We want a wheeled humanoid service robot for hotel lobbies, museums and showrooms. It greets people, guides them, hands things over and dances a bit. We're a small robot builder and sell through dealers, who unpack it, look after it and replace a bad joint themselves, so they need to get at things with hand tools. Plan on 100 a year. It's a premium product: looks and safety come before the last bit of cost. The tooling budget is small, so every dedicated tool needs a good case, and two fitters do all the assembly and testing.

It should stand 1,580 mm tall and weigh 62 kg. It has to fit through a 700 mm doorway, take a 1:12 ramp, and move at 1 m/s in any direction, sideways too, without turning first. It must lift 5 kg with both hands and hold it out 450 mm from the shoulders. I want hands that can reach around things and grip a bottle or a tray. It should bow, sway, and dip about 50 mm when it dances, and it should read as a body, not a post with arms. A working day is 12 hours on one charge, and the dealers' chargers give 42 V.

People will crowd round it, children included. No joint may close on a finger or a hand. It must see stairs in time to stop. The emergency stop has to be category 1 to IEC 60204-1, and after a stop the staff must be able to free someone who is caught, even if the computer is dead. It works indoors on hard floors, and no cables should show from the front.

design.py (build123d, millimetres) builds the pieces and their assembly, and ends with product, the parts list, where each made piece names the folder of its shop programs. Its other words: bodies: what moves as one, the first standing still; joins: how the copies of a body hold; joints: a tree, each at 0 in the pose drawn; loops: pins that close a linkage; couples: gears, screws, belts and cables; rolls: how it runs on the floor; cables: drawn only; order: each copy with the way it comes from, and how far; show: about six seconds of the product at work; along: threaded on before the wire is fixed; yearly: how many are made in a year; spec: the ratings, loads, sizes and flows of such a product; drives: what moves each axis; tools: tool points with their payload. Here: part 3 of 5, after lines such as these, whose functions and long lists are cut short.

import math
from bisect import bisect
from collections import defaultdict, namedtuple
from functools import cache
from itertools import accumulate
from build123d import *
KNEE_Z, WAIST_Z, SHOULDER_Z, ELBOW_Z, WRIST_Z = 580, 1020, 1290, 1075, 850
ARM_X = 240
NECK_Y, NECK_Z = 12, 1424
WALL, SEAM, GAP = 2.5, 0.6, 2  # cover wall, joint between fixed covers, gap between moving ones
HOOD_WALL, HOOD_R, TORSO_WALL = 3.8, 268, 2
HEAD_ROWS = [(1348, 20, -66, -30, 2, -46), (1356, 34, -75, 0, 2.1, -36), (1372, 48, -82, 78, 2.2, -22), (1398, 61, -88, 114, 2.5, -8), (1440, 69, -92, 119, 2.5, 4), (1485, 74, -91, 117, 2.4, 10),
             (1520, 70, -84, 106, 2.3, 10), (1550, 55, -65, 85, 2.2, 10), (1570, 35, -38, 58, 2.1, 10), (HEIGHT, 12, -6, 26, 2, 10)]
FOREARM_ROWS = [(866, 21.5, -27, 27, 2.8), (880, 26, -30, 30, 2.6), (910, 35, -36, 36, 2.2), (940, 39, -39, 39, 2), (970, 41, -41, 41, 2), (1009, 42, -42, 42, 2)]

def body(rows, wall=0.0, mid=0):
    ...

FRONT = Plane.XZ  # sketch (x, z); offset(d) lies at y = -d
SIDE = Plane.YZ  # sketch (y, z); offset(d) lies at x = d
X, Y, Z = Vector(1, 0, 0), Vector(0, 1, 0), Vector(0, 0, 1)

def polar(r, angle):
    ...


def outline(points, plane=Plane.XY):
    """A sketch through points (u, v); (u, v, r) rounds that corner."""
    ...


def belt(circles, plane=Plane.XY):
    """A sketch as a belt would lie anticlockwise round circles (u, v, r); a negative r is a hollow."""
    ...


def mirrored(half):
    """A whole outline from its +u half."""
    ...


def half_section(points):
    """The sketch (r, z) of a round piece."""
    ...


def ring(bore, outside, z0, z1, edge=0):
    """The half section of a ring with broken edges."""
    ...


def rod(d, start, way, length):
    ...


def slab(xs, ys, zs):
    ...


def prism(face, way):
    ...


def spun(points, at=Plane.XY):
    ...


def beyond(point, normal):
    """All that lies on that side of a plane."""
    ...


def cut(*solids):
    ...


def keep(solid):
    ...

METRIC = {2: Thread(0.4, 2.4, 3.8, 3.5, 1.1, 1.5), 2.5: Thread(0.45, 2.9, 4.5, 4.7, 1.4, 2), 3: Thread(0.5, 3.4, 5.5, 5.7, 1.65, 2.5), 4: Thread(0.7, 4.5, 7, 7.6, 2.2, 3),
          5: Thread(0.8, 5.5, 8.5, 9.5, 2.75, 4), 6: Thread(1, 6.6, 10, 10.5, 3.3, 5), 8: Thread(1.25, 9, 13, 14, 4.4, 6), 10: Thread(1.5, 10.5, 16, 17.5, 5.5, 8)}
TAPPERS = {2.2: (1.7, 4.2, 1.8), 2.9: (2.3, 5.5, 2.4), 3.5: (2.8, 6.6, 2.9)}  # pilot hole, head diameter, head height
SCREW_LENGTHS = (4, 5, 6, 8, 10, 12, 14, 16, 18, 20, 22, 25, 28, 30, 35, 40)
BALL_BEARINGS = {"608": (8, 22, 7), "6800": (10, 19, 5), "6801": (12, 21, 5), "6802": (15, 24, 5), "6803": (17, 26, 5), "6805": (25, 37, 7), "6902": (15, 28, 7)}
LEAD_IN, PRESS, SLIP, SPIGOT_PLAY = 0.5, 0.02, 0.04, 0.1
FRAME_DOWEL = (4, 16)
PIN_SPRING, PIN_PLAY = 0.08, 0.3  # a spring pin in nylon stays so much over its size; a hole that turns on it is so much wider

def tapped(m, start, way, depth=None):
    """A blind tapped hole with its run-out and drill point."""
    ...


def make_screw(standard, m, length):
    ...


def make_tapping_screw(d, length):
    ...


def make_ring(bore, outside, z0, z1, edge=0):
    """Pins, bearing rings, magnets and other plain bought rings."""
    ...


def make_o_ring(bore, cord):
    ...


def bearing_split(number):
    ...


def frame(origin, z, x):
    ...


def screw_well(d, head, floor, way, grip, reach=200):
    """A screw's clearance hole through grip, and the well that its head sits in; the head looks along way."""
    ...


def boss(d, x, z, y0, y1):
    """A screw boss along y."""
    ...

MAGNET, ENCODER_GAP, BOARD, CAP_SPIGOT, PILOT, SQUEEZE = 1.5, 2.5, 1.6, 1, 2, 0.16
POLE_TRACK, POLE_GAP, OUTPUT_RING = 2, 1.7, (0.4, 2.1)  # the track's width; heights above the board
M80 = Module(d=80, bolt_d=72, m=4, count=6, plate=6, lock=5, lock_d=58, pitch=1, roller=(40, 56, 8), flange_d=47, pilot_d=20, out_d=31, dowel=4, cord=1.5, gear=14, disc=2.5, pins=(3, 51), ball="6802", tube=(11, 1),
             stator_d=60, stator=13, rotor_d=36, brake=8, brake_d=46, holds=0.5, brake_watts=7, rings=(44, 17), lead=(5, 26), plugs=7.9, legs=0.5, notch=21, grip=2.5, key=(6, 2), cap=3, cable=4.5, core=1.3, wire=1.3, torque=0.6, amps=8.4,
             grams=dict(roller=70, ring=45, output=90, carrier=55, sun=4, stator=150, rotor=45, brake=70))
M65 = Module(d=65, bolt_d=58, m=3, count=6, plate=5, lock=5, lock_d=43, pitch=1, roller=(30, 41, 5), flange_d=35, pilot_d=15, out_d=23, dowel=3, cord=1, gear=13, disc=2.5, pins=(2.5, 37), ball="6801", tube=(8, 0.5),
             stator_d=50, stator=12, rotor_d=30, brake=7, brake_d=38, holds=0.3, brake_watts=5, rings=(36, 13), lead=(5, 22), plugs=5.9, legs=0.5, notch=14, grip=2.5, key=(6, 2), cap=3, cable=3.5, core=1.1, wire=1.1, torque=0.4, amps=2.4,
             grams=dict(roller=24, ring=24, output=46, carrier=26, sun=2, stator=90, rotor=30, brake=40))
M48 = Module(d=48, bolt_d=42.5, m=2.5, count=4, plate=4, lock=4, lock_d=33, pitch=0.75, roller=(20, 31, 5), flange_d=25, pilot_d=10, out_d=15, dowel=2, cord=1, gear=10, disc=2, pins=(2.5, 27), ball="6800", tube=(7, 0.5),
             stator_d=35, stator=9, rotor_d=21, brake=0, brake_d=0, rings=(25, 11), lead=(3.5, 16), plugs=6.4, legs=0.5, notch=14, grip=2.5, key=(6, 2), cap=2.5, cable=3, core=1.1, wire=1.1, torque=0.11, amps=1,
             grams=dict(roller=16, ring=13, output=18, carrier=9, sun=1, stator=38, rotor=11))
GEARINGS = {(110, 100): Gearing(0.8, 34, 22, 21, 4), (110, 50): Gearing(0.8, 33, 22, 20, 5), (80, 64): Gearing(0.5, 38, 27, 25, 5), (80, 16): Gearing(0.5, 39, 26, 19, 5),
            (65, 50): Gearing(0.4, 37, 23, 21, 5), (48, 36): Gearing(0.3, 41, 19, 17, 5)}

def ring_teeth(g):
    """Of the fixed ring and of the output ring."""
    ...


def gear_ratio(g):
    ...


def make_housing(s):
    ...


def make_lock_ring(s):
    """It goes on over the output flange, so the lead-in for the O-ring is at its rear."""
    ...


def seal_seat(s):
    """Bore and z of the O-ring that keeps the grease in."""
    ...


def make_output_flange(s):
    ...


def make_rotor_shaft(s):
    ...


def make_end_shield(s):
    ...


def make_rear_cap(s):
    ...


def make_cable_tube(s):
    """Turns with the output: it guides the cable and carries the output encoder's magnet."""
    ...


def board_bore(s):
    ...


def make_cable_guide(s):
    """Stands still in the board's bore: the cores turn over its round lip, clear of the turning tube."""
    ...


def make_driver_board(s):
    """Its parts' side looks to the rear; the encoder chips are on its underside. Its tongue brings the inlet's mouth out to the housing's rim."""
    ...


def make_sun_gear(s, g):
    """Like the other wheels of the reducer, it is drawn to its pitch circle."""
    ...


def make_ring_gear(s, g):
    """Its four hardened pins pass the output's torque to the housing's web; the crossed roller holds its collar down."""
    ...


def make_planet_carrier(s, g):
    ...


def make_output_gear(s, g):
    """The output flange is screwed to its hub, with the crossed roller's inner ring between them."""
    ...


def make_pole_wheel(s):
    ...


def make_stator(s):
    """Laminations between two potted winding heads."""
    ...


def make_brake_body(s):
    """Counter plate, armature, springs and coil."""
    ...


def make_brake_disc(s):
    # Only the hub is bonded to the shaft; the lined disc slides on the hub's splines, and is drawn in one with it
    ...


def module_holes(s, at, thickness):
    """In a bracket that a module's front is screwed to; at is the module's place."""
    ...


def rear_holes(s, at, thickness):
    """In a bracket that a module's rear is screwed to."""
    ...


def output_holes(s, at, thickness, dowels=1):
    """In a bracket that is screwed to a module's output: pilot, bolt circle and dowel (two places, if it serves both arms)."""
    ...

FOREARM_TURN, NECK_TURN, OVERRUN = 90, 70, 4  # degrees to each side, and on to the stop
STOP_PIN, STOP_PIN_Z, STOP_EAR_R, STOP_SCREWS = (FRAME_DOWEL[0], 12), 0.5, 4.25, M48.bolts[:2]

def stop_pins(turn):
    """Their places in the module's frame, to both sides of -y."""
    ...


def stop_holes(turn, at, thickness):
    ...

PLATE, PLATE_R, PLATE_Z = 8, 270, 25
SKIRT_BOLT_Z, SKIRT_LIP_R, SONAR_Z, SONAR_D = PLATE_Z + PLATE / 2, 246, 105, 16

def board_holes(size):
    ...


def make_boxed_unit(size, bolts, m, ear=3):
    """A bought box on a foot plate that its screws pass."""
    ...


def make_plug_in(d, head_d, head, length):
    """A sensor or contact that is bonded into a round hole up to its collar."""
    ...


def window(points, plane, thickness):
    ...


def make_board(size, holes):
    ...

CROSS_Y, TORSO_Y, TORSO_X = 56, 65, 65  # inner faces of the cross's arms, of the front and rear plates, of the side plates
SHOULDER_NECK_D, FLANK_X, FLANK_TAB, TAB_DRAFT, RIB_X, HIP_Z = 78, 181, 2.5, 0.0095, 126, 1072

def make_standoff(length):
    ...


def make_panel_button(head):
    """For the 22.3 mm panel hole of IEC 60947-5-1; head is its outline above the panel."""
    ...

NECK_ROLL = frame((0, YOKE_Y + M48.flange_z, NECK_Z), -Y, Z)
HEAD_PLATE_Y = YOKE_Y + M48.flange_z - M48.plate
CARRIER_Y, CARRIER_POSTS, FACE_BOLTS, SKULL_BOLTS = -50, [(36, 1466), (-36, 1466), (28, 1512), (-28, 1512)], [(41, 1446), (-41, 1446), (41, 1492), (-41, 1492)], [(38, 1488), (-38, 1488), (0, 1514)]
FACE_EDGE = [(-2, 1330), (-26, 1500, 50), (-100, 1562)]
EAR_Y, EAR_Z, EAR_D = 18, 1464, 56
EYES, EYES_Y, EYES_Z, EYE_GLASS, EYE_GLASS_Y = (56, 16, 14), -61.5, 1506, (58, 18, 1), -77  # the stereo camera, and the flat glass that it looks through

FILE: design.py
def make_head_plate():
    with BuildPart() as plate:
        extrude(belt([(0, NECK_Z, 25), (37, 1466, 7), (38, 1490, 7), (28, 1514, 7), (-28, 1514, 7), (-38, 1490, 7), (-37, 1466, 7)], FRONT.offset(-HEAD_PLATE_Y - M48.plate)), M48.plate)
        cut(window([(-24, 1460), (24, 1460), (24, 1502), (-24, 1502)], FRONT.offset(-HEAD_PLATE_Y - M48.plate), M48.plate))
        cut(*module_holes(M48, NECK_ROLL, M48.plate), *(boss(3.2, *p, HEAD_PLATE_Y, 60) for p in CARRIER_POSTS), *(boss(3, *p, HEAD_PLATE_Y, 60) for p in SKULL_BOLTS))
    return plate.part


def eye_outline(wide, high, y):
    return outline(mirrored([(wide / 2, EYES_Z - high / 2, 2), (wide / 2, EYES_Z + high / 2, 2)]), FRONT.offset(-y))


def make_face_carrier():
    with BuildPart() as carrier:
        extrude(outline(mirrored([(46, 1438, 5), (46, 1496, 5), (34, 1520, 5)]), FRONT.offset(-CARRIER_Y)), 3)
        add([boss(8, *p, CARRIER_Y, HEAD_PLATE_Y) for p in CARRIER_POSTS])
        extrude(eye_outline(*EYES[:2], CARRIER_Y), CARRIER_Y - EYES_Y)
        add(slab((-28, 28), (CARRIER_Y, 0), (1513, 1516)))  # shelf of the microphones
        cut(*(boss(TAPPERS[2.9][0], *p, HEAD_PLATE_Y, HEAD_PLATE_Y - 12) for p in CARRIER_POSTS), *(boss(2.5, *p, CARRIER_Y, CARRIER_Y - 3) for p in FACE_BOLTS))
        cut(*(boss(8, 0, z, CARRIER_Y, EYES_Y) for z in (1470, EYES_Z)))
    return carrier.part


def make_block(size, edge):
    """A bought unit that is bonded on by its back."""
    with BuildPart() as unit:
        Box(*size, align=(Align.CENTER, Align.CENTER, Align.MIN))
        fillet(unit.edges().filter_by(Axis.Z), edge)
    return unit.part


@cache
def head_body(wall):
    return body(HEAD_ROWS, wall)


def face_zone(shift):
    return prism(outline([(-200, 1330), *((p[0] + shift, *p[1:]) for p in FACE_EDGE), (-200, FACE_EDGE[-1][1])], SIDE.offset(-100)), 200 * X)


def under_jaw():
    return prism(outline([(-62, 1320), (-58, 1351), (-30, 1365, 30), (-6, 1395, 20), (140, 1401), (140, 1320)], SIDE.offset(-100)), 200 * X)

def make_visor():
    """Clear resin, polished, under a smoked varnish that the display shines through; the camera has an opening of its own."""
    wide, high, _ = EYE_GLASS
    funnel = lambda wall: Solid.make_loft([eye_outline(wide + more + 2 * wall, high + more + 2 * wall, EYE_GLASS_Y - depth).outer_wire() for more, depth in ((-4, 0), (16, 20))], ruled=True)
    with BuildPart() as face:
        add(head_body(0) & face_zone(-SEAM / 2))
        cut(head_body(WALL).cut(funnel(WALL + 1), *(boss(6, *p, CARRIER_Y - 3, -200) for p in FACE_BOLTS)), under_jaw(), *(boss(TAPPERS[2.2][0], *p, CARRIER_Y - 3, CARRIER_Y - 12) for p in FACE_BOLTS))
        cut(funnel(0), prism(eye_outline(wide + SEAM, high + SEAM, EYE_GLASS_Y), 5 * Y))
    return face.part


def make_skull():
    y = HEAD_PLATE_Y + M48.plate
    with BuildPart() as skull:
        add(head_body(0) - face_zone(SEAM / 2))
        add(rod(EAR_D, (-74, EAR_Y, EAR_Z), X, 148))
        cut(head_body(TORSO_WALL).cut(*(boss(10, *p, y, 200) for p in SKULL_BOLTS)), under_jaw(), *(screw_well(METRIC[3].clear, METRIC[3].cap_d, (x, y + 4, z), Y, 4) for x, z in SKULL_BOLTS))
        cut(*(rod(2, (x, -20, 1540), Z, 60) for x in (-21, -7, 7, 21)))  # for the microphones
    return skull.part


def make_ear():
    with BuildPart() as ear:
        revolve(half_section([(0, 0), (EAR_D / 2, 0), (EAR_D / 2 - 2, 4, 2), (EAR_D / 2 - 8, 4), (EAR_D / 2 - 9, 2.5), (0, 2.5)]), Axis.Z)
    return ear.part


# ================================================================ arm
# Shoulder pieces are drawn about the shoulder's centre, elbow pieces about the elbow's, and the rest about the wrist's, with +x away from the body.
SHOULDER_R, SHOULDER_FRONT, SHOULDER_PLATE_Y = 50, -58, 22
PITCH_AT_SHOULDER = frame((TORSO_X + PLATE - M80.end_z - ARM_X, 0, 0), X, Y)
SHOULDER_ROLL = frame((0, SHOULDER_PLATE_Y, 0), Y, -X)
SHOULDER_BOLTS = [(-52, -14), (-52, 14)]
HANGER_Y, HANGER_FOOT_Z, HANGER_FOOT, HANGER_R = SHOULDER_PLATE_Y + M80.flange_z, -61, 7, 34
ARM_TWIST = frame((0, 0, HANGER_FOOT_Z + M65.end_z), -Z, Y)
SLEEVE_R, SLEEVE_TOP, SLEEVE_BOLTS, HOUSE_BOLTS = 43, -45, (30, 150), [(-8, -37), (8, -37)]
TWIST_Z = SHOULDER_Z - ELBOW_Z + HANGER_FOOT_Z + M65.end_z  # the twist module's shoulder, above the elbow
ARM_SEAM_Z = 1169
ELBOW_R, ELBOW_END, ELBOW_PLATE_X, ELBOW_FOOT = 40, 57, 23, 8
ELBOW_RIM_R, ELBOW_RIM, ELBOW_RIM_PLAY = 35.5, 5, 0.5  # the bracket's rim round the module carries the web's thickness into the ring
TWIST_AT_ELBOW, ELBOW = frame((0, 0, TWIST_Z), -Z, Y), frame((ELBOW_PLATE_X, 0, 0), X, Z)
ELBOW_BOLTS_Z, UPPER_SCOOP, LOWER_SCOOP = (48, 65), 24, 35  # the scoops' angles leave the elbow its 120 degrees
CROOK_D, CROOK_Z, CROOK_DEEP = 50, 36, 1  # the arched recess in the upper scoop
CRADLE_X, CRADLE, CRADLE_FOOT_Z, CRADLE_R = ELBOW_PLATE_X + M65.flange_z, 6, -50, 26
CAP_BOLTS, CUFF_BOLT_Z, CUFF_R, CUFF_BOTTOM = [(-8, -26), (8, -26)], -47, 44.5, -65
FOREARM_TWIST = frame((0, 0, CRADLE_FOOT_Z + M48.end_z), -Z, X)
TWIST_AT_WRIST = Pos(0, 0, ELBOW_Z - WRIST_Z) * FOREARM_TWIST
FRAME_TOP, FRAME_FOOT, WEB_X = ELBOW_Z - WRIST_Z + CRADLE_FOOT_Z + M48.end_z - M48.flange_z, 6, (-16, -10)
CROSS, EAR_IN, EAR_OUT, WRIST_PIN, WRIST_BUSH = 14, 7.1, 11, 4, (5.5, 3)
CROSS_HOLE = WRIST_PIN - PRESS
ROD_X, ROD_Y, ROD_LENGTH, LUG_HALF, LUG_R, EAR_R = 15, 12.5, 102, 7, 5, 6
STUD_BALL, STUD_NECK, STUD_M, STUD_THREAD = 8, 4, 5, 6.5  # the actuator's 300 N bend the neck with 200 MPa
SHELL_SCREWS_Z = (48, 84)


def make_shoulder_bracket():
    x, y = TORSO_X + PLATE - M80.end_z + M80.flange_z - ARM_X, SHOULDER_PLATE_Y
    with BuildPart() as bracket:
        extrude(belt([(x, -21, 0), (-47, -41, -20), (0, 0, 41), (-47, 41, -20), (x, 21, 0)], FRONT.offset(-y - M80.plate)), M80.plate)
        add(slab((x, -47), (y - 2, y), (-21, 21)))
        extrude(belt([(0, 0, 24), (y - 2, -21, 0), (y - 2, 21, 0)], SIDE.offset(x)), PLATE)
        cut(*output_holes(M80, PITCH_AT_SHOULDER, PLATE), *module_holes(M80, SHOULDER_ROLL, M80.plate), *(boss(3.2, *p, y - 2, y + M80.plate) for p in SHOULDER_BOLTS))
    return bracket.part


def make_shoulder_cover(side):
    """The barrel round the roll module and its neck: the front half (-1) or the rear one."""
    r, back, y, neck_x, axis = SHOULDER_R, HANGER_Y - GAP, SHOULDER_PLATE_Y, FLANK_X + 1.5 - ARM_X, Plane((0, 0, 0), x_dir=X, z_dir=Y)
    posts = [boss(8, *p, y - 2, -60) if side < 0 else boss(9, *p, y + M80.plate, 60) for p in SHOULDER_BOLTS]
    with BuildPart() as cover:
        add([spun([(0, SHOULDER_FRONT), (r, SHOULDER_FRONT, 13), (r, back), (0, back)], axis), rod(SHOULDER_NECK_D, (neck_x, 0, 0), X, 35)])
        room = spun([(0, SHOULDER_FRONT + WALL), (r - WALL, SHOULDER_FRONT + WALL, 10.5), (r - WALL, back + 1), (0, back + 1)], axis) + rod(SHOULDER_NECK_D - 2 * WALL, (neck_x, 0, 0), X, 50)
        cut(room.cut(*posts), beyond((0, side * SEAM / 2, 0), -side * Y), rod(2 * r + 2, (0, back, 0), Y, 30))
        if side < 0:
            add([boss(8, *p, -1, y - 2) for p in SHOULDER_BOLTS])
            cut(*(boss(TAPPERS[2.9][0], *p, y - 2, y - 14) for p in SHOULDER_BOLTS))
        else:
            cut(*(screw_well(3.2, TAPPERS[2.9][1], (x, y + M80.plate + 2.5, z), Y, 2.5) for x, z in SHOULDER_BOLTS))
    return cover.part


def make_shoulder_cap():
    with BuildPart() as cap:
        revolve(half_section([(0, 0), (37, 0), (36, 2, 1.5), (30, 3.5), (29, 2.5), (28, 4.5, 1), (16, 7.5, 40), (7.5, 8), (7.5, 7), (0, 7)]), Axis.Z)
    return cap.part


def make_arm_hanger():
    foot_top = HANGER_FOOT_Z + HANGER_FOOT
    plane, foot = FRONT.offset(-HANGER_Y - PLATE), belt([(0, 0, HANGER_R), (13, HANGER_Y + PLATE, 0), (-13, HANGER_Y + PLATE, 0)], Plane.XY.offset(HANGER_FOOT_Z))
    with BuildPart() as hanger:
        extrude(outline(mirrored([(30, HANGER_FOOT_Z), (30, foot_top), (13, foot_top, 8), (13, foot_top + 10)]), plane), PLATE)  # the web's root, with the mill's radius
        keep(prism(foot, 20 * Z))
        extrude(belt([(-13, HANGER_FOOT_Z, 0), (13, HANGER_FOOT_Z, 0), (43, -42, -30), (0, 0, 24), (-43, -42, -30)], plane), PLATE)
        extrude(foot, HANGER_FOOT)
        cut(*output_holes(M80, SHOULDER_ROLL, PLATE, 2), *rear_holes(M65, ARM_TWIST, HANGER_FOOT), *(boss(3, *p, HANGER_Y, HANGER_Y + PLATE) for p in HOUSE_BOLTS))
        cut(*(tapped(3, (*polar(HANGER_R, a), foot_top - HANGER_FOOT / 2), (*polar(-1, a), 0)) for a in SLEEVE_BOLTS))
    return hanger.part


def make_arm_sleeve():
    bottom, z = ARM_SEAM_Z - SHOULDER_Z + 1, HANGER_FOOT_Z + HANGER_FOOT / 2
    with BuildPart() as sleeve:
        revolve(half_section([(SLEEVE_R - WALL, bottom), (SLEEVE_R - 1, bottom), (SLEEVE_R, bottom + 1), (SLEEVE_R, SLEEVE_TOP), (SLEEVE_R - WALL, SLEEVE_TOP)]), Axis.Z)
        revolve(ring(2 * SLEEVE_R - 1.4, 2 * SLEEVE_R + 1, bottom + 14, bottom + 15.2), Axis.Z, mode=Mode.SUBTRACT)  # the seam of its hem
        add([Rot(0, 0, a) * slab((HANGER_R, SLEEVE_R - 1), (-5, 5), (z - 5, z + 4)) for a in SLEEVE_BOLTS])
        cut(rod(2 * SHOULDER_R + 3, (0, -60, 0), Y, 120), slab((-15, 15), (20, 60), (HANGER_FOOT_Z - 13, 0)))
        cut(*(screw_well(METRIC[3].clear, METRIC[3].button_d, (*polar(HANGER_R + 5, a), z), (*polar(1, a), 0), 6) for a in SLEEVE_BOLTS))
    return sleeve.part


def make_shoulder_back():
    """Covers the hanger behind the barrel, and the cable's way down into the sleeve."""
    back, y, axis = 58, HANGER_Y + PLATE, Plane((0, 0, 0), x_dir=X, z_dir=Y)

    def form(wall, past):
        dome = spun([(0, HANGER_Y - past), (SHOULDER_R - wall, HANGER_Y - past), (SHOULDER_R - wall, back - wall, 22 - wall), (0, back - wall)], axis)
        tail = prism(outline([(HANGER_Y - past, -20), (back - 3 - wall, -20), (back - 6 - wall, HANGER_FOOT_Z - 20 + wall, 16 - wall), (HANGER_Y - past, HANGER_FOOT_Z - 20 + wall)], SIDE.offset(wall - 18)), (36 - 2 * wall) * X)
        return dome + tail
    with BuildPart() as cover:
        add(form(0, 0))
        cut(form(WALL, 1).cut(*(boss(9, *p, y, 80) for p in HOUSE_BOLTS)), rod(2 * SLEEVE_R + SEAM, (0, 0, 2.5 - SHOULDER_R), -Z, 60))
        cut(*(screw_well(METRIC[3].clear, METRIC[3].cap_d, (x, y + 4, z), Y, 4) for x, z in HOUSE_BOLTS))
    return cover.part


def make_arm_pad():
    """On the outside of the right upper arm."""
    with BuildPart() as pad:
        extrude(outline([(-SLEEVE_R + 6, -102), (-SLEEVE_R - 9, -100, 5), (-SLEEVE_R - 9, -58, 5), (-SLEEVE_R + 6, -56)], FRONT.offset(-11)), 22)
        cut(rod(2 * SLEEVE_R + 0.1, (0, 0, -120), Z, 80))
    return pad.part


def make_elbow_bracket():
    top, x = TWIST_Z - M65.flange_z, ELBOW_PLATE_X
    with BuildPart() as bracket:
        extrude(belt([(0, 0, ELBOW_RIM_R), (18, 37.5, -6), (12, top, 0), (-12, top, 0), (-18, 37.5, -6)], SIDE.offset(x - ELBOW_RIM)), ELBOW_RIM + M65.plate)
        cut(rod(M65.d + ELBOW_RIM_PLAY, (x, 0, 0), -X, ELBOW_RIM))
        extrude(belt([(0, 0, 18), (x - 5, -18, -6), (x, -12, 0), (x, 12, 0), (x - 5, 18, -6)], Plane.XY.offset(top - ELBOW_FOOT)), ELBOW_FOOT)
        cut(*output_holes(M65, TWIST_AT_ELBOW, ELBOW_FOOT, 2), *module_holes(M65, ELBOW, M65.plate), *(boss(3.2, x, z, -12, 12) for z in ELBOW_BOLTS_Z))
    return bracket.part


def elbow_end(wall, start, way):
    """The rounded end of the elbow's barrel, from x = start."""
    return spun([(0, way * start), (ELBOW_R - wall, way * start), (ELBOW_R - wall, ELBOW_END - wall, 25 - wall), (0, ELBOW_END - wall)], Plane((0, 0, 0), x_dir=Z, z_dir=way * X))


def scoop(angle, wall, up):
    """All that lies in front of a plane through the elbow's axis."""
    normal = Vector(0, -math.cos(math.radians(angle)), -up * math.sin(math.radians(angle)))
    return beyond(normal * -wall, normal)


@cache
def make_elbow_cover(side):
    """The barrel and the scooped end of the upper arm: the front half (-1) or the rear one."""
    top, edge, x = ARM_SEAM_Z - ELBOW_Z + 0.2, CRADLE_X - 1.5, ELBOW_PLATE_X

    def form(wall, past):
        tube = spun([(0, 12), (39 - wall, 12), (SLEEVE_R - 1 - wall, 66, 80), (SLEEVE_R - 1 - wall, top + past), (0, top + past)])
        return elbow_end(wall, edge + past, -1) + (tube - scoop(UPPER_SCOOP, wall, 1) - rod(2 * (ELBOW_R + 1.5 + wall), (edge + past, 0, 0), X, 40))
    with BuildPart() as cover:
        add(form(0, 0))
        cut(form(WALL, 1).cut(*(boss(7 if side < 0 else 9, x, z, side * 12, side * 60) for z in ELBOW_BOLTS_Z)), beyond((0, side * SEAM / 2, 0), -side * Y))
        cut(Plane((0, 0, 0), x_dir=Z, z_dir=-X) * Solid.revolve(ring(2 * ELBOW_R - 1.6, 2 * ELBOW_R + 0.2, edge, edge + 1.5), 360, Axis.Z) & slab((-60, 0), (-60, 60), (-60, 18)))  # the seam of its inner end
        if side < 0:
            cut(*(boss(TAPPERS[2.9][0], x, z, -12, -19) for z in ELBOW_BOLTS_Z))
            cut((boss(CROOK_D, 0, CROOK_Z, 0, -60) & scoop(UPPER_SCOOP, CROOK_DEEP, 1)) - rod(2 * ELBOW_R + 2, (-60, 0, 0), X, 120) - beyond((0, 0, CROOK_Z), -Z))
        else:
            cut(*(screw_well(3.2, TAPPERS[2.9][1], (x, 14, z), Y, 2) for z in ELBOW_BOLTS_Z))
    return cover.part


def make_forearm_cradle():
    x = CRADLE_X
    with BuildPart() as cradle:
        extrude(belt([(-13, CRADLE_FOOT_Z, 0), (13, CRADLE_FOOT_Z, 0), (53, -30, -40), (0, 0, 18), (-53, -30, -40)], SIDE.offset(x)), CRADLE)
        extrude(belt([(0, 0, CRADLE_R), (x, -20, -7), (x + CRADLE, -13, 0), (x + CRADLE, 13, 0), (x, 20, -7)], Plane.XY.offset(CRADLE_FOOT_Z)), CRADLE)
        cut(*output_holes(M65, ELBOW, CRADLE), *rear_holes(M48, FOREARM_TWIST, CRADLE), *(rod(2.5, (x, *p), X, CRADLE) for p in CAP_BOLTS))
        cut(*(tapped(2.5, (x + CRADLE, y, CUFF_BOLT_Z), -X) for y in (-8, 8)))
    return cradle.part


def make_elbow_cap():
    x = CRADLE_X + CRADLE
    with BuildPart() as cap:
        add(elbow_end(0, CRADLE_X, 1))
        cut(elbow_end(WALL, CRADLE_X - 1, 1).cut(*(rod(8, (x, *p), X, 30) for p in CAP_BOLTS)), slab((0, x), (-14, 14), (-50, -30)), slab((0, x + 7), (-3.5, 3.5), (-50, -30)))
        cut(*(screw_well(METRIC[2.5].clear, METRIC[2.5].cap_d, (x + 3, *p), X, 3) for p in CAP_BOLTS))
        cut(spun([(18, -1), (19.2, -1), (19.2, 1), (18, 1)], SIDE.offset(ELBOW_END)))  # the seam round its hub
    return cap.part


@cache
def make_cuff():
    x = CRADLE_X + CRADLE

    def form(wall, past):
        return spun([(0, CUFF_BOTTOM - past), (CUFF_R - 1 - wall, CUFF_BOTTOM - past), (CUFF_R - wall, CUFF_BOTTOM + 2), (CUFF_R - wall, -36, 20), (38 - wall, -14 + past), (0, -14 + past)]) - scoop(LOWER_SCOOP, wall, -1)
    with BuildPart() as cuff:
        add(form(0, 0))
        cut(form(2, 1).cut(*(rod(8, (x, y, CUFF_BOLT_Z), X, 20) for y in (-8, 8))), rod(2 * ELBOW_R + 3, (-60, 0, 0), X, 120))
        cut(*(screw_well(METRIC[2.5].clear, METRIC[2.5].button_d, (x + 3, y, CUFF_BOLT_Z), X, 3) for y in (-8, 8)))
    return cuff.part


def make_wrist_frame():
    foot, rim, ears = FRAME_TOP - FRAME_FOOT, (0, 0, 23.5), [(u, -v, STOP_EAR_R) for u, v in stop_pins(FOREARM_TURN)]
    with BuildPart() as part:
        extrude(belt([(0, 0, 5), (WEB_X[1] + 8, 21, -8), (WEB_X[1], foot, 0), (WEB_X[0], foot, 0), (WEB_X[0], 14, 0)], FRONT.offset(-EAR_OUT)), 2 * EAR_OUT)
        cut(slab((-20, 20), (-EAR_IN, EAR_IN), (-10, 21)))
        add([prism(belt([rim, ears[0], rim, ears[1]], Plane.XY.offset(foot)), FRAME_FOOT * Z), slab((ROD_X - LUG_R, ROD_X + LUG_R), (-LUG_HALF, LUG_HALF), (ROD_LENGTH - LUG_R, foot))])
        fillet(part.edges().filter_by(Axis.Y).filter_by_position(Axis.Z, foot - 0.1, foot + 0.1), 2)
        cut(*stop_holes(FOREARM_TURN, TWIST_AT_WRIST, FRAME_FOOT))
        cut(*output_holes(M48, TWIST_AT_WRIST, FRAME_FOOT), boss(WRIST_BUSH[0], 0, 0, -20, 20), boss(STUD_M, ROD_X, ROD_LENGTH, -20, 20), *(rod(3.2, (WEB_X[0], 0, z), X, 6) for z in SHELL_SCREWS_Z))
    return part.part


def make_wrist_cross():
    with BuildPart() as cross:
        Box(CROSS, CROSS, CROSS)
        cut(rod(CROSS_HOLE, (-CROSS / 2, 0, 0), X, CROSS), boss(CROSS_HOLE, 0, 0, -CROSS / 2, CROSS / 2))
    return cross.part


def make_pull_dowel(d, length):
    with BuildPart() as pin:
        revolve(ring(0, d, 0, length, d / 10), Axis.Z)
        cut(rod(2.5, (0, 0, 0), Z, 4))
    return pin.part


def rod_eye(z):
    return rod(STUD_BALL + 4, (0, -1.5, z), Y, 3) - Pos(0, 0, z) * Rot(90, 0, 0) * Solid.make_sphere(STUD_BALL / 2 + 0.02)


def make_wrist_actuator():
    """Drawn about the hand's ball; the motor end hangs from the frame's."""
    with BuildPart() as case:
        revolve(half_section([(2.1, 32), (5, 32), (7, 36), (7, ROD_LENGTH - 12), (1.4, ROD_LENGTH - 9), (1.4, ROD_LENGTH - 5), (0, ROD_LENGTH - 5), (0, 62), (2.1, 62)]), Axis.Z)
        add(rod_eye(ROD_LENGTH))
    return case.part


def make_wrist_rod():
    with BuildPart() as push:
        revolve(half_section([(0, 5), (1.4, 5), (1.4, 8), (2.05, 10), (2.05, 48), (0, 48)]), Axis.Z)
        add(rod_eye(0))
    return push.part


def make_ball_stud():
    face, collar_r, neck_r = LUG_HALF - ROD_Y, STUD_BALL / 2, STUD_NECK / 2
    with BuildPart() as stud:
        revolve(half_section([(0, face - STUD_THREAD), (STUD_M / 2, face - STUD_THREAD), (STUD_M / 2, face), (collar_r, face), (collar_r, face + 1), (neck_r, face + 1, 0.8), (neck_r, 0), (0, 0)]), Axis.Z)
        Sphere(STUD_BALL / 2)
        with BuildSketch(Plane.XY.offset(STUD_BALL / 2)):
            RegularPolygon(1.5, 6, major_radius=False)
        extrude(amount=-3, mode=Mode.SUBTRACT)
    return stud.part


@cache
def forearm_body(wall):
    rows = [(z - WRIST_Z, *rest) for z, *rest in FOREARM_ROWS]
    return body([(rows[0][0] - 2, *rows[0][1:]), *rows[1:-1], (rows[-1][0] + 2, *rows[-1][1:])] if wall else rows, wall)


def make_forearm_shell(side):
    """The half on the back of the hand's side (1), or on the palm's."""
    face = WEB_X[side > 0]
    with BuildPart() as shell:
        add(forearm_body(0) & slab((side * SEAM / 2, side * 60), (-60, 60), (0, 200)))
        cut(forearm_body(2).cut(*(rod(7 if side > 0 else 9, (face, 0, z), side * X, 60) for z in SHELL_SCREWS_Z)))
        if side > 0:
            add([rod(7, (face, 0, z), X, 1 - face) for z in SHELL_SCREWS_Z])
            cut(*(rod(TAPPERS[2.9][0], (face, 0, z), X, 12) for z in SHELL_SCREWS_Z))
        else:
            cut(*(screw_well(3.2, TAPPERS[2.9][1], (face - 3, 0, z), -X, 3) for z in SHELL_SCREWS_Z))
    return shell.part


# ================================================================ hand
PALM_TOP, HAND_FOOT, HAND_BOLTS = -19, 5, [(x, y) for x in (-6, 6) for y in (-13, 13)]
PALM_ROWS = [(-98, 13.5, -39, 39, 4.5), (-84, 15, -40, 40, 4.5), (-58, 16, -39, 38, 4), (-36, 15, -31, 33, 3.5), (PALM_TOP, 13, -21, 27, 3.5)]
KNUCKLE_X, KNUCKLE_Z, FINGER_PITCH, FINGER_WIDTH, TONGUE = -3, -110, 19, 16, 7.8
FINGERS = {name: (k - 1.5) * FINGER_PITCH for k, name in enumerate(("index", "middle", "ring", "little"))}
PROXIMAL, CURL, PUSH_ARM, PUSH_ANGLE, PUSH_HOLE = 35, 90, 11.5, 54, 2.1  # the crank that the rod pushes, on a straight finger
PALM_PIN, TIP_PIN = (-4, 3.8), (4.2, 4.2)  # the link's pins, from the knuckle and from the middle joint
FINGER_LINK, LINK_SHEET = math.dist(PALM_PIN, (TIP_PIN[0], TIP_PIN[1] - PROXIMAL)), 1.5
DRIVE, DRIVE_EYE, DRIVE_PIVOT = (11, 13, 40), 3, (-2, 58)  # a finger's actuator hangs by its eye, so its rod takes no side load
TAIL_PIN, DRIVE_PLAY = (3, 32), 0.4  # one pin carries two actuators
BACK_X, BACK_BOLTS_HAND = 10.5, [(-19, -88), (19, -88), (0, -24.5)]
HAND_BOARD, HAND_BOARD_AT, HAND_LEAD_X = (48, 22), (3, 2.5, -48), 6.2
FINGER_PLUGS, THUMB_PLUGS = (-19.5, -6.5, 6.5, 19.5), (-13, 13)  # flat sockets in the board's lower and upper edge; the bus comes in between the upper two
SERVO, SERVO_LENGTH, SERVO_HUB, THUMB_AXLE, GLUE_GAP = 12, 28, 10, 6, 0.2
THUMB_AT, THUMB_REACH, THUMB_PROXIMAL = (-7, -33, -35), 22, 44
FOLD_Z, FOLD_R = -SERVO_LENGTH - 0.7, 4  # the tip's ribbon lies in a fold between the two servos, and pays out as the tip curls
SWING_AXLE, LIFT_AXLE, NOD_AXLE = frame((0, 0, 0), -Y, X), frame((0, -THUMB_REACH, 0), Z, Y), Pos(0, 0, -THUMB_PROXIMAL)  # two in the yoke, one in the first segment
PAD, PAD_AT = (11, 14, 1.5), frame((-7.4, 0, -30), polar(-1, 14)[0] * X + math.sin(math.radians(14)) * Z, Y)


def make_hand_fork():
    foot = PALM_TOP + HAND_FOOT
    with BuildPart() as fork:
        with BuildSketch(Plane.XY.offset(PALM_TOP)):
            RectangleRounded(2 * EAR_OUT, 35, 4)
        extrude(amount=HAND_FOOT)
        for side in (-1, 1):
            extrude(belt([(-LUG_HALF, foot, 0), (LUG_HALF, foot, 0), (LUG_HALF, foot + 4, 0), (0, 0, EAR_R), (-LUG_HALF, foot + 4, 0)], SIDE.offset(side * EAR_IN)), EAR_OUT - EAR_IN, dir=side * X)
        add(slab((EAR_OUT, ROD_X + LUG_R), (-LUG_HALF, LUG_HALF), (-LUG_R, LUG_R)))
        cut(rod(WRIST_BUSH[0], (-EAR_OUT, 0, 0), X, 2 * EAR_OUT - 0.2), boss(STUD_M, ROD_X, 0, -20, 20), *(rod(3.2, (*p, PALM_TOP), Z, HAND_FOOT) for p in HAND_BOLTS))
    return fork.part


@cache
def palm_body():
    return body(PALM_ROWS)


def thumb_room():
    _, y, z = THUMB_AT
    return slab((-30, 30), (-60, y + 9.5), (z - 10, z + 20))


def push_pin(angle):
    """The rod's pin, from the knuckle, when the finger is curled by angle."""
    return polar(PUSH_ARM, PUSH_ANGLE - angle)


def drive_place(angle):
    """The actuator's eye, with z along its rod."""
    (x, z), (px, pz) = DRIVE_PIVOT, push_pin(angle)
    return Pos(x, 0, z) * Rot(0, -math.degrees(math.atan2(px - x, z - pz)), 0)


def drive_pocket():
    deep, wide = (size / 2 + DRIVE_PLAY for size in DRIVE[:2])
    top = outline([(-deep, -wide, 1.9), (30, -wide), (30, wide), (-deep, wide, 1.9)], Plane.XY.offset(2 * DRIVE_PLAY - DRIVE_EYE))
    eye, way = slab((-3.4, 30), (-2.4, 2.4), (-DRIVE_EYE, DRIVE_EYE + DRIVE_PLAY)), slab((-2.4, 30), (-2.4, 2.4), (-54, -DRIVE[2]))
    return [drive_place(CURL) * tool for tool in (prism(top, -(DRIVE[2] + 3 * DRIVE_PLAY) * Z), eye, way)]


@cache
def make_palm():
    (x, y, z), (bx, by, bz), half = THUMB_AT, HAND_BOARD_AT, SERVO / 2 + GLUE_GAP
    with BuildPart() as palm:
        add(palm_body() & slab((-30, BACK_X), (-60, 60), (-120, 0)))
        for at in FINGERS.values():
            knuckle = Pos(KNUCKLE_X, at, KNUCKLE_Z)
            add(knuckle * prism(belt([(0, 0, 3.8), (4.5, 13, 0), (-7.5, 13, 0), (*PALM_PIN, 3)], FRONT.offset(TONGUE / 2)), TONGUE * Y))
            cut(*(knuckle * tool for tool in (slab((-10, 10), (-1, 1), (-5, 8)), boss(2.5 + PIN_PLAY, 0, 0, -5, 5), boss(2, *PALM_PIN, -5, 5), *drive_pocket(),
                                              slab((2, 20), (-FINGER_WIDTH / 2 - PIN_PLAY, FINGER_WIDTH / 2 + PIN_PLAY), (8, 13.3)))))
        cut(boss(TAIL_PIN[0], KNUCKLE_X + DRIVE_PIVOT[0], KNUCKLE_Z + DRIVE_PIVOT[1], -45, 45))
        wide, high = (size / 2 + PIN_PLAY for size in HAND_BOARD)
        cut(slab((bx, 20), (by - wide, by + wide), (bz - high, bz + high)), slab((bx + 1, 20), (-27, 27), (bz - high - 14, bz - high + 2)), slab((bx + 1, 20), (-19, 23.5), (bz, -29.5)))  # the board, and room for its plugs
        cut(slab((bx + 1, 20), (18.5, 23.5), (bz, PALM_TOP)), slab((bx + 2, 20), (-27, -19), (z + 1, z + 4)), slab((x - 2, 20), (y + SERVO_LENGTH - 1, y + SERVO_LENGTH + 4), (z - 1, -29.5)))  # the cables' ways
        cut(thumb_room(), slab((x - half, x + half), (-60, y + SERVO_LENGTH), (z - half, z + half)))
        cut(*(rod(TAPPERS[2.9][0], (*p, PALM_TOP), -Z, 9) for p in HAND_BOLTS), *(rod(TAPPERS[2.2][0], (BACK_X, *p), -X, 8) for p in BACK_BOLTS_HAND))
    return palm.part


@cache
def make_hand_back():
    with BuildPart() as back:
        add(palm_body() & slab((BACK_X, 30), (-60, 60), (-120, 0)))
        cut(thumb_room(), *(screw_well(2.5, TAPPERS[2.2][1], (BACK_X + 1.5, *p), X, 1.5) for p in BACK_BOLTS_HAND))
    return back.part


def limb(profile, width, edge):
    """A finger's segment: its side view, made as wide as the finger and rounded."""
    with BuildPart() as piece:
        extrude(profile, width / 2, both=True)
        fillet(piece.edges().filter_by(Axis.Y, reverse=True), edge)
    return piece.part


def make_proximal():
    end = push_pin(0)
    with BuildPart() as part:
        add(limb(belt([(0, 0, 7), (0, -PROXIMAL, 6.5), (3, -14, 7), (*end, 3.4)], FRONT), FINGER_WIDTH, 2))
        half = TONGUE / 2 + 0.2
        cut(slab((-20, 20), (-half, half), (-15, 20)), slab((-20, 20), (-half, half), (-60, 11 - PROXIMAL)), slab((-4.5, 6), (-half, half), (-60, 0)))
        cut(slab((-20, -2.4), (-20, 20), (-5.2, 20)) - boss(8.6, 0, 0, -20, 20))  # bares the link's pin
        with BuildSketch(FRONT):
            with Locations(end):
                Circle(PUSH_HOLE / 2)
            with Locations((0, 0), (0, -PROXIMAL)):
                Circle(1.25)
        extrude(amount=FINGER_WIDTH, both=True, mode=Mode.SUBTRACT)
    return part.part


def make_distal():
    # The middle segment and the tip are one piece
    with BuildPart() as part:
        add(limb(outline([(-6, -6.9, 2.5), (-5.2, -21, 6), (-10.4, -42, 3.5), (-1, -43.5, 5), (5.6, -22, 12), (7, -6.9, 2.5)], FRONT), FINGER_WIDTH - 1, 2.2))
        extrude(belt([(0, 0, 4.5), (-4, -9, 0), (5, -9, 0), (*TIP_PIN, 2.7)], FRONT), TONGUE / 2, both=True)
        cut(slab((-10, 10), (-1, 1), (-6.5, 10)), boss(2.5 + PIN_PLAY, 0, 0, -5, 5), boss(2, *TIP_PIN, -5, 5))
        cut(slab((-20, 20), (-20, 20), (-21, -20)) - slab((-4.4, 4.8), (-6.7, 6.7), (-21, -20)))  # the crease of the last joint
        cut(PAD_AT * slab((-PAD[0] / 2 - 0.1, PAD[0] / 2 + 0.1), (-PAD[1] / 2 - 0.1, PAD[1] / 2 + 0.1), (-0.5, 5)))
    return part.part


def make_finger_pad():
    with BuildPart() as pad:
        with BuildSketch():
            RectangleRounded(*PAD[:2], 3)
        extrude(amount=PAD[2])
    return pad.part


def make_finger_link():
    with BuildPart() as link:
        extrude(belt([(0, 0, 2.4), (6, -11.5, -10), (FINGER_LINK - 6, -11.5, -10), (FINGER_LINK, 0, 2.4), (FINGER_LINK - 6, 11.5, -10), (6, 11.5, -10)]), LINK_SHEET)
        with Locations((0, 0), (FINGER_LINK, 0)):
            Hole(1.1)
    return link.part


def make_finger_actuator():
    with BuildPart() as case:
        with Locations((0, 0, -DRIVE_EYE)):
            Box(*DRIVE, align=(Align.CENTER, Align.CENTER, Align.MAX))
        fillet(case.edges().filter_by(Axis.Z), 1.5)
        extrude(belt([(0, 0, DRIVE_EYE), (-DRIVE_EYE, -DRIVE_EYE - 1, 0), (DRIVE_EYE, -DRIVE_EYE - 1, 0)], FRONT), 2, both=True)
        cut(rod(4.1, (0, 0, -DRIVE_EYE - DRIVE[2]), Z, 30), boss(TAIL_PIN[0] + 2 * PIN_SPRING, 0, 0, -3, 3))
    return case.part


def make_finger_rod():
    with BuildPart() as push:
        revolve(ring(0, 4, -2.4, 35, 0.3), Axis.Z)
        cut(boss(2, 0, 0, -3, 3))
    return push.part


def make_servo():
    """A worm-geared servo whose hollow output lies along y."""
    with BuildPart() as case:
        extrude(belt([(0, 0, SERVO / 2), (-SERVO / 2, -SERVO_LENGTH, 0), (SERVO / 2, -SERVO_LENGTH, 0)], FRONT), SERVO / 2, both=True)
        cut(boss(SERVO_HUB + 0.1, 0, 0, -SERVO, SERVO))
    return case.part


def axle(play, length):
    """The thumb's square shaft along y, or its hole with play."""
    half = (THUMB_AXLE + play) / 2
    return slab((-half, half), (-length / 2, length / 2), (-half, half))


def make_thumb_axle():
    with BuildPart() as shaft:
        add(axle(0, SERVO + 6))
    return shaft.part


def make_servo_output():
    with BuildPart() as hub:
        add(boss(SERVO_HUB, 0, 0, -SERVO / 2, SERVO / 2))
        cut(axle(-PRESS, SERVO))
    return hub.part


def make_thumb_yoke():
    """Swings about z; the thumb's first joint lies along x."""
    gap, outer = SERVO / 2 + 0.2, SERVO / 2 + 3
    with BuildPart() as yoke:
        extrude(belt([(0, 0, 7), (-outer, -10, 0), (-outer, -13, 0), (outer, -13, 0), (outer, -10, 0)]), outer, both=True)
        extrude(belt([(-THUMB_REACH, 0, 7), (-13, -outer, 0), (-13, outer, 0)], SIDE), outer, both=True)
        cut(slab((-20, 20), (-9.5, 20), (-gap, gap)), slab((-gap, gap), (-40, -13), (-20, 20)), *(place * axle(GLUE_GAP, 40) for place in (SWING_AXLE, LIFT_AXLE)))
    return yoke.part


def servo_socket():
    half = SERVO / 2 + GLUE_GAP
    return [slab((-half, half), (-half, half), (-SERVO_LENGTH, 0)), slab((-half - 1.4, 0), (-1, 1), (-SERVO_LENGTH - 1.5, 0))]


def make_thumb_proximal():
    gap = SERVO / 2 + 0.2
    with BuildPart() as part:
        add(limb(outline([(-8.5, -10.5, 2.5), (-8.5, -32, 8), (-6.5, -THUMB_PROXIMAL - 7, 6), (6.5, -THUMB_PROXIMAL - 7, 6), (8.5, -32, 8), (8.5, -10.5, 2.5)], FRONT), SERVO + 6, 2))
        cut(*servo_socket(), slab((-20, 20), (-gap, gap), (-60, 10 - THUMB_PROXIMAL)), slab((-SERVO / 2, SERVO / 2), (-1, 1), (-THUMB_PROXIMAL, -SERVO_LENGTH)), NOD_AXLE * axle(GLUE_GAP, 40))
    return part.part


def make_thumb_tip():
    with BuildPart() as part:
        add(limb(outline([(-8.5, -9, 3), (-8.5, -31, 8), (-3, -39, 3.5), (8.5, -36, 6), (8.5, -9, 3)], FRONT), SERVO + 4.5, 2.5))
        cut(*servo_socket())
    return part.part


def turned_by(point, angle):
    """A point (x, z) of a finger after curling."""
    c, s = math.cos(math.radians(angle)), math.sin(math.radians(angle))
    return point[0] * c + point[1] * s, point[1] * c - point[0] * s


def tip_curl(angle):
    """How far the link curls the middle joint when the knuckle is curled by angle."""
    pin, low, high = turned_by(PALM_PIN, -angle), -10, 110
    for _ in range(40):
        x, z = turned_by(TIP_PIN, middle := (low + high) / 2)
        low, high = (middle, high) if math.dist(pin, (x, z - PROXIMAL)) < FINGER_LINK else (low, middle)
    return middle


# ================================================================ the list of pieces, their places and the order of assembly
PIECES, MAKERS, PLACES, BODIES = {}, {}, defaultdict(list), defaultdict(list)
JOINS, JOINTS, LOOPS, COUPLES, DRIVES, CABLES = [], [], [], [], [], []
ALU, STRONG_ALU, ANODISED, BLACK_ALU = "aluminium 6061-T6", "aluminium 7075-T6", "anodised aluminium", "black anodised aluminium"
BRONZE, KHAKI, OLIVE, SMOKE, BLACK, ORANGE = "#8a7a58 paint", "#625a44 paint", "#3f3c31 paint", "#2b2a25 paint", "#0d0d0d paint", "#e0954a paint"


def made(name, maker, *sizes, material=ALU, finish=ANODISED, **more):
    PIECES[name], MAKERS[name] = {"folder": name.lower().replace(" ", "_"), "material": material, "finish": finish, **more}, (maker, sizes)
    return name


def printed(name, maker, *sizes, finish=OLIVE):
    return made(name, maker, *sizes, material="PA12", finish=finish)


def moulded(name, maker, *sizes, finish=SMOKE):
    return made(name, maker, *sizes, material="PC-ABS", finish=finish)


def bought(name, what, maker, *sizes, **more):
    PIECES[name], MAKERS[name] = {"bought": what, **more, **({"grams": round(more["grams"], 1)} if "grams" in more else {})}, (maker, sizes)
    return name


def put(name, place, on):
    """One more copy of a piece, on a body."""
    PLACES[name].append(place)
    BODIES[on].append(f"{name}-{len(PLACES[name])}")
    return BODIES[on][-1]


def copies(name):
    maker, sizes = MAKERS[name]
    shape = maker(*sizes)
    return [place * shape for place in PLACES[name]]


def spot(place, *point):
    return [round(v, 4) for v in (place * Pos(*point)).position]


def along(place, way):
    return [round(v, 6) for v in (place * Pos(way)).position - place.position]


def step(what, way=None, travel=60, place=Pos(), **more):
    return {"put": [what] if isinstance(what, str) else list(what), **({"from": along(place, way), "travel": travel} if way else {}), **more}


def group(name, steps, way, travel, place=Pos()):
    return [{"group": name, "steps": steps}, step("@" + name, way, travel, place)]


def join(a, b, how):
    JOINS.append([a, b, how])


def hinge(name, on, moves, place, limits=None, way=Z, **more):
    JOINTS.append({"name": name, "type": "hinge", "on": on, "moves": moves, "at": spot(place, 0, 0, 0), "axis": along(place, way), **({"range": list(limits)} if limits else {}), **more})

def screws(m, grip, points, way, on, place=Pos(), standard="ISO4762", bite=2, well=0):
    """The step that drives screws through grip; their heads bear at points and look along way."""
    length = max(v for v in SCREW_LENGTHS if v <= grip + bite * m + 0.5)
    name = bought(f"{'Cap' if standard == 'ISO4762' else 'Button'} screw M{m}x{length}", f"{standard} M{m}x{length}", make_screw, standard, m, length, finish="blackened steel")
    return step([put(name, place * Plane(p, z_dir=way).location, on) for p in points], way, length + 2 + well, place)


def tapping_screws(d, length, points, way, on, place=Pos(), well=0):
    name = bought(f"Tapping screw {d}x{length}", f"TAPPING {d}x{length}", make_tapping_screw, d, length, finish="blackened steel")
    return step([put(name, place * Plane(p, z_dir=way).location, on) for p in points], way, length + 2 + well, place)


def dowel(d, length, place, on):
    return put(bought(f"Dowel {d}x{length}", f"ISO2338 {d}x{length}", make_ring, 0, d, 0, length, d / 10), place, on)


def frame_dowels(points, way, tight_in, on):
    """The step that presses dowels in from way; their middles lie at points, in the joint."""
    pins = [dowel(*FRAME_DOWEL, Plane(Vector(p) - way * FRAME_DOWEL[1] / 2, z_dir=way).location, on) for p in points]
    for pin in pins:
        join(pin, tight_in, "press")
    return step(pins, way, 20)


def ball_bearing(number, place, outer_on, inner_on):
    (bore, outside, width), split = BALL_BEARINGS[number], bearing_split(number)
    outer = bought(f"Bearing {number} outer ring", f"BEARING {number}", make_ring, split + 0.1, outside, 0, width, 0.3)
    inner = bought(f"Bearing {number} inner ring", f"BEARING {number}", make_ring, bore, split, 0, width, 0.3)
    return put(outer, place, outer_on), put(inner, place, inner_on)


def cable(d, *points, finish="black rubber"):
    CABLES.append({"d": d, "finish": finish, "through": list(points)})


def via(on, point, way, place=Pos()):
    return [on, spot(place, *point), along(place, Vector(way).normalized())]


def thread(male, d, pitch, start, end):
    return {"male": male, "d": d, "pitch": pitch, "from": list(start), "to": list(end)}


class Joint:
    """A module at its place: housing on the body fixed, output on the body moving; backward if it is the housing that turns."""

    def __init__(self, name, s, at, fixed, moving, ratio, limits, rated, peak, speed, sense=1, closed=True, drives=None, backward=False):
        self.name, self.s, self.at, self.fixed, self.moving = name, s, at, fixed, moving
        rotor, n, g = f"{name} rotor", s.d, s.grams
        (bore, outside, width), (ball_bore, _, ball_width) = s.roller, BALL_BEARINGS[s.ball]
        housing = put(made(f"Housing {n}", make_housing, s, threads=[thread(False, s.lock_d, s.pitch, (0, 0, s.plate), (0, 0, s.roller_z + 2 * s.pitch))]), at, fixed)
        lock = put(made(f"Lock ring {n}", make_lock_ring, s, material=STRONG_ALU, finish=BLACK_ALU, threads=[thread(True, s.lock_d, s.pitch, (0, 0, s.plate), (0, 0, s.roller_z))]), at, fixed)
        shield = put(made(f"End shield {n}", make_end_shield, s), at, fixed)
        cap = put(made(f"Rear cap {n}", make_rear_cap, s, finish=BLACK_ALU), at, fixed)
        board = put(made(f"Driver board {n}", make_driver_board, s, material="FR4", finish="green"), at * Pos(0, 0, s.board_z) * Rot(180, 0, 0), fixed)
        self.flange = flange = put(made(f"Output flange {n}", make_output_flange, s, material=STRONG_ALU), at, moving)
        tube = put(made(f"Cable tube {n}", make_cable_tube, s, material="stainless steel 304", finish="stainless steel"), at, moving)
        shaft = put(made(f"Rotor shaft {n}", make_rotor_shaft, s, material="stainless steel 303", finish="stainless steel"), at, rotor)
        self.cap, self.housing = cap, housing

        what = f"sealed crossed roller bearing {bore} x {outside} x {width}"
        race = put(bought(f"Crossed roller {n} outer ring", what, make_ring, s.flange_d + 0.1, outside, s.gear_z, s.roller_z, 0.4, finish="steel", material="steel", grams=0.55 * g["roller"]), at, fixed)
        cone = put(bought(f"Crossed roller {n} inner ring", what, make_ring, bore, s.flange_d, s.gear_z, s.roller_z, 0.4, finish="steel", material="steel", grams=0.45 * g["roller"]), at, moving)
        gears, cage = GEARINGS[n, ratio], f"{name} carrier"
        what, tag = f"hollow stepped planetary reducer kit {outside} mm, {gear_ratio(gears):.1f}:1, case-hardened", f"{n} i{ratio}"
        holes = [thread(False, s.m, METRIC[s.m].pitch, (*p, s.gear_z + width / 2), (*p, s.gear_z - s.disc)) for p in s.out_bolts]
        annulus = put(bought(f"Ring gear {tag}", what, make_ring_gear, s, gears, finish="blackened steel", material="steel", grams=g["ring"]), at, fixed)
        output = put(bought(f"Output gear {tag}", what, make_output_gear, s, gears, finish="blackened steel", material="steel", grams=g["output"], threads=holes), at, moving)
        carrier = put(bought(f"Planet carrier {tag}", what, make_planet_carrier, s, gears, finish="steel", material="steel", grams=g["carrier"]), at, cage)
        sun = put(bought(f"Sun gear {tag}", what, make_sun_gear, s, gears, finish="steel", material="steel", grams=g["sun"]), at, rotor)
        what = f"frameless brushless motor {s.stator_d} x {s.stator}, 42 V, {s.torque} N m rated, {s.amps} A peak"
        stator = put(bought(f"Stator {n}", what, make_stator, s, finish="copper", material="steel", grams=g["stator"]), at, fixed)
        magnets = put(bought(f"Rotor {n}", what, make_ring, bearing_split(s.ball) - 0.35, s.rotor_d, s.shield_z + 2, s.room_z - 2, 0.3, finish="nickel", material="steel", grams=g["rotor"]), at, rotor)
        front = ball_bearing(s.ball, at * Pos(0, 0, s.room_z), fixed, rotor)
        rear = ball_bearing(s.ball, at * Pos(0, 0, s.shield_z - ball_width), fixed, rotor)
        encoders = [put(bought(f"Rotor encoder ring {n}", f"magnetic encoder ring {s.rings[0]} mm, 10 pole pairs, bonded NdFeB on an aluminium hub", make_pole_wheel, s, finish="dark grey", material="aluminium", grams=s.rings[0] ** 2 / 330), at, rotor),
                    put(bought(f"Output encoder ring {n}", f"magnetic encoder ring {s.tube[0]} x {s.rings[1]}, NdFeB N35SH, diametral", make_ring, s.tube[0] + 0.05, s.rings[1], *(s.board_z + h for h in OUTPUT_RING),
                               finish="nickel", material="steel", grams=(s.rings[1] ** 2 - s.tube[0] ** 2) / 100), at, moving)]
        bush = put(bought(f"Lead sleeve {n}", f"slit insulating sleeve {s.lead[0]} mm", make_ring, s.lead[0] - 0.6, s.lead[0] - SLIP, s.board_z, s.shield_z, finish="white plastic", material="PA6"), at * Pos(*s.lead_at, 0), fixed)
        guide = put(bought(f"Cable guide {n}", f"nylon cable bush for a {board_bore(s)} mm hole", make_cable_guide, s, finish="black plastic", material="PA6"), at, fixed)
        mouth = put(bought(f"Cable bush {n}", f"nylon cable bush {s.tube[0]} mm", make_ring, s.tube[0] - 2 * s.tube[1], s.tube[0], s.flange_z - 1, s.flange_z + PILOT, 0.2, finish="black plastic", material="PA6"), at, moving)
        seal_d, seal_z = seal_seat(s)
        seal = put(bought(f"Output seal {n}", f"ORING {seal_d:g}x{s.cord:g}", make_o_ring, seal_d, s.cord), at * Pos(0, 0, seal_z), moving)
        pin = dowel(s.dowel, {5: 16, 4: 12, 3: 10, 2: 8}[s.dowel], at * Pos(s.out_d / 2, 0, s.roller_z + 1), moving)

        for a, b in ((annulus, housing), (front[0], housing), (shield, housing), (rear[0], shield), (front[1], shaft), (rear[1], shaft), (flange, cone), (output, cone), (pin, flange)):
            join(a, b, "press")
        for a, b in ((stator, housing), (magnets, shaft), (encoders[0], shaft), (sun, shaft), (tube, flange), (mouth, flange), (encoders[1], tube), (bush, shield), (guide, board)):
            join(a, b, "glue")
        reach = s.flange_z - s.end_z
        self.steps = [step(housing), step(front, -Z, reach, at), step(stator, -Z, reach, at),
                      *group(rotor, [step(shaft), step(magnets, -Z, reach, at)], -Z, reach, at),
                      *group(f"{name} shield", [step(shield), step(rear, Z, 15, at), step(bush, Z, 30, at)], -Z, reach, at)]
        if s.brake:
            what = f"spring-applied brake {s.brake_d} mm, {s.holds} N m, 24 V {s.brake_watts} W"
            coil = put(bought(f"Brake {n}", what, make_brake_body, s, finish="zinc steel", material="steel", grams=0.9 * g["brake"]), at, fixed)
            disc = put(bought(f"Brake disc {n}", what, make_brake_disc, s, finish="blackened steel", material="steel", grams=0.1 * g["brake"]), at, rotor)
            join(disc, shaft, "glue")
            self.steps += [step([coil, disc], -Z, 40, at), screws(2.5, 3, [(*p, s.brake_z - 3) for p in s.brake_bolts], -Z, fixed, at)]
            self.lead(1.2, s.brake_lead_at, s.brake_z - 3, "yellow plastic")
        # Both hubs are pressed into the inner ring on the bench, the flange face down on an anvil whose two pins line up the bolt holes: no force passes rollers or planets
        pressed = [step(flange), step(pin, Z, 20, at), step(seal, -Z, reach, at), step([race, cone], -Z, 25, at), step(output, -Z, 25, at), step(tube, -Z, 45, at), step(mouth, Z, 10, at)]
        self.steps += [step(encoders[0], -Z, 30, at), step([annulus, carrier, sun], Z, 45, at), *group(f"{name} output", pressed, Z, reach, at), step(lock, Z, 15, at),
                       step(encoders[1], -Z, 25, at), step(board, -Z, 20, at), screws(2, BOARD, [(*p, s.board_z - BOARD) for p in s.board_bolts], -Z, fixed, at), step(guide, -Z, 10, at), step(cap, -Z, 10, at)]
        if closed:
            self.steps.append(screws(s.m, s.cap, [(*p, s.end_z) for p in s.bolts[::2]], -Z, fixed, at, "ISO7380"))
        self.lead(s.wire, s.lead_at, s.shield_z + 1, "red plastic")

        hinge(name, *((moving, fixed) if backward else (fixed, moving)), at * Pos(0, 0, s.roller_z), limits, sense * Z)
        hinge(rotor, fixed, rotor, at * Pos(0, 0, s.room_z), None, (-sense if backward else sense) * Z)
        hinge(cage, fixed, cage, at * Pos(0, 0, s.sun_z - s.row / 2), None, (-sense if backward else sense) * Z)
        first_stage = 1 + ring_teeth(gears)[0] / gears.sun
        COUPLES.append({"follows": cage, "drive": name, "ratio": round(gear_ratio(gears) / first_stage, 3), "between": [carrier, output], "unit": True})
        COUPLES.append({"follows": rotor, "drive": cage, "ratio": round(first_stage, 3), "between": [sun, carrier], "unit": True})
        DRIVES.append({"joint": drives or name, "by": [stator, magnets], "rated": rated, "peak": peak, "speed": speed, "brake": bool(s.brake)})

    def comes(self, way, travel=25):
        """The steps that build the module aside and bring it in along its axis."""
        return group(f"{self.name} module", self.steps, way, travel, self.at)

    def front_screws(self):
        return screws(self.s.m, self.s.plate, [(*p, self.s.plate) for p in self.s.bolts], Z, self.fixed, self.at, "ISO7380")

    def rear_screws(self, thickness):
        return screws(self.s.m, thickness + self.s.cap, [(*p, self.s.end_z - thickness) for p in self.s.bolts], -Z, self.fixed, self.at, "ISO7380")

    def output_screws(self, thickness):
        """They end inside the output gear's disc, 0.8 or more from the planet carrier."""
        s = self.s
        return screws(s.m, thickness + s.flange_z - s.gear_z - s.roller[2] / 2, [(*p, s.flange_z + thickness) for p in s.out_bolts], Z, self.moving, self.at, bite=(s.disc + s.roller[2] / 2 - 1) / s.m)

    def stop_screws(self):
        return screws(self.s.m, 0, [(*p, 0) for p in STOP_SCREWS], Z, self.fixed, self.at)

    def stop_dowels(self, turn, bracket):
        pins = [dowel(*STOP_PIN, self.at * Pos(*p, STOP_PIN_Z), self.moving) for p in stop_pins(turn)]
        for pin in pins:
            join(pin, bracket, "press")
        return step(pins, -Z, 15, self.at)

    def lead(self, d, slot, z, finish):
        """From motor or brake through a slot in the board, and over to the socket beside it."""
        (x, y), face = slot, self.s.board_z - BOARD
        cable(d, *(via(self.fixed, (x, y, level), -Z, self.at) for level in (z, face)), via(self.fixed, (x + 5.5 * d, y, face - 3), X, self.at), finish=finish)

    def notch(self, into):
        """A cable's way along its plug to the socket on the board's tongue, or out of it."""
        s, way = self.s, -X if into else X
        z = s.board_z - BOARD - s.cable / 2 - 0.2
        points = [via(self.fixed, (r, 0, z), way, self.at) for r in (s.d / 2 + s.grip, s.d / 2 - 1)]
        return points if into else points[::-1]

    def through(self, outward=True):
        """A cable's way through the hollow shaft to the output, or back. Its sheath ends in the tube, and its cores go on side by side over the guide to the board's inner socket."""
        s, r, sign = self.s, 3.2 * self.s.core, 1 if outward else -1
        z, sheath = s.board_z - BOARD - 0.8 - s.core, s.board_z + 4
        cable(s.core, via(self.fixed, (-s.shield_d / 4.5, 0, z), X, self.at), via(self.fixed, (-r, 0, z), X, self.at), via(self.fixed, (0, 0, z + r), Z, self.at), via(self.fixed, (0, 0, sheath), Z, self.at))
        return [via(self.fixed, (0, 0, sheath), Z * sign, self.at), via(self.moving, (0, 0, s.flange_z - 1), Z * sign, self.at)][::sign]


def unit(name, what, maker, sizes, grams, finish="black plastic", material="ABS", **more):
    return bought(name, what, maker, *sizes, grams=grams, finish=finish, material=material, **more)


def bearing_in(piece, number, place, outer_on, inner_on, journal=None, how="press"):
    """The steps that put a ball bearing into a piece along -z of place; z = 0 is the seat's floor."""
    outer, inner = ball_bearing(number, place, outer_on, inner_on)
    join(outer, piece, how)
    if journal:
        join(inner, journal, "press")
    return [step(piece), step([outer, inner], Z, 15, place)]


def board_on_standoffs(name, size, place, length, on):
    what = f"brass standoff M3 x {length}, male-female"
    post = unit(f"Standoff M3x{length}", what, make_standoff, [length], round(0.2 * length, 1), "brass", "brass", threads=[thread(True, 3, 0.5, (0, 0, 0), (0, 0, -6)), thread(False, 3, 0.5, (0, 0, length), (0, 0, length - 7))])
    posts = [put(post, place * Pos(*p, 0), on) for p in board_holes(size)]
    board = put(made(name, make_board, size, board_holes(size), material="FR4", finish="green"), place * Pos(0, 0, length), on)
    return [step(posts, Z, 10, place), step(board, Z, 25, place), screws(3, BOARD, [(*p, length + BOARD) for p in board_holes(size)], Z, on, place, bite=1.5)]


def boxed(name, what, size, bolts, m, grams, place, on, finish="black plastic", material="ABS"):
    copy = put(unit(name, what, make_boxed_unit, [size, bolts, m], grams, finish, material), place, on)
    return [step(copy, Z, 30, place), screws(m, 3, [(*p, 3) for p in bolts], Z, on, place)]


def bonded(copy, to, way, place=Pos(), travel=20):
    join(copy, to, "glue")
    return step(copy, way, travel, place)


def sonar():
    return unit("Ultrasonic sensor", "ultrasonic range sensor 16 mm, 5 V", make_plug_in, [SONAR_D - 0.1, SONAR_D + 4, 2, 11], 5)


def plugged_in(piece, place, into, on):
    return bonded(put(piece, place, on), into, Z, place, 15)


def panel_button(name, what, head, grams, finish, place, panel, on):
    button = put(unit(name, what, make_panel_button, [head], grams, finish, threads=[thread(True, 22, 1, (0, 0, 0), (0, 0, -10))]), place, on)
    nut = put(unit("Button nut", "panel nut M22 x 1", make_ring, [22, 28, -3.5, 0, 0.4], 1, threads=[thread(False, 22, 1, (0, 0, 0), (0, 0, -3.5))]), place * Pos(0, 0, -panel), on)
    return [step(button, Z, 35, place), step(nut, -Z, 30, place)]
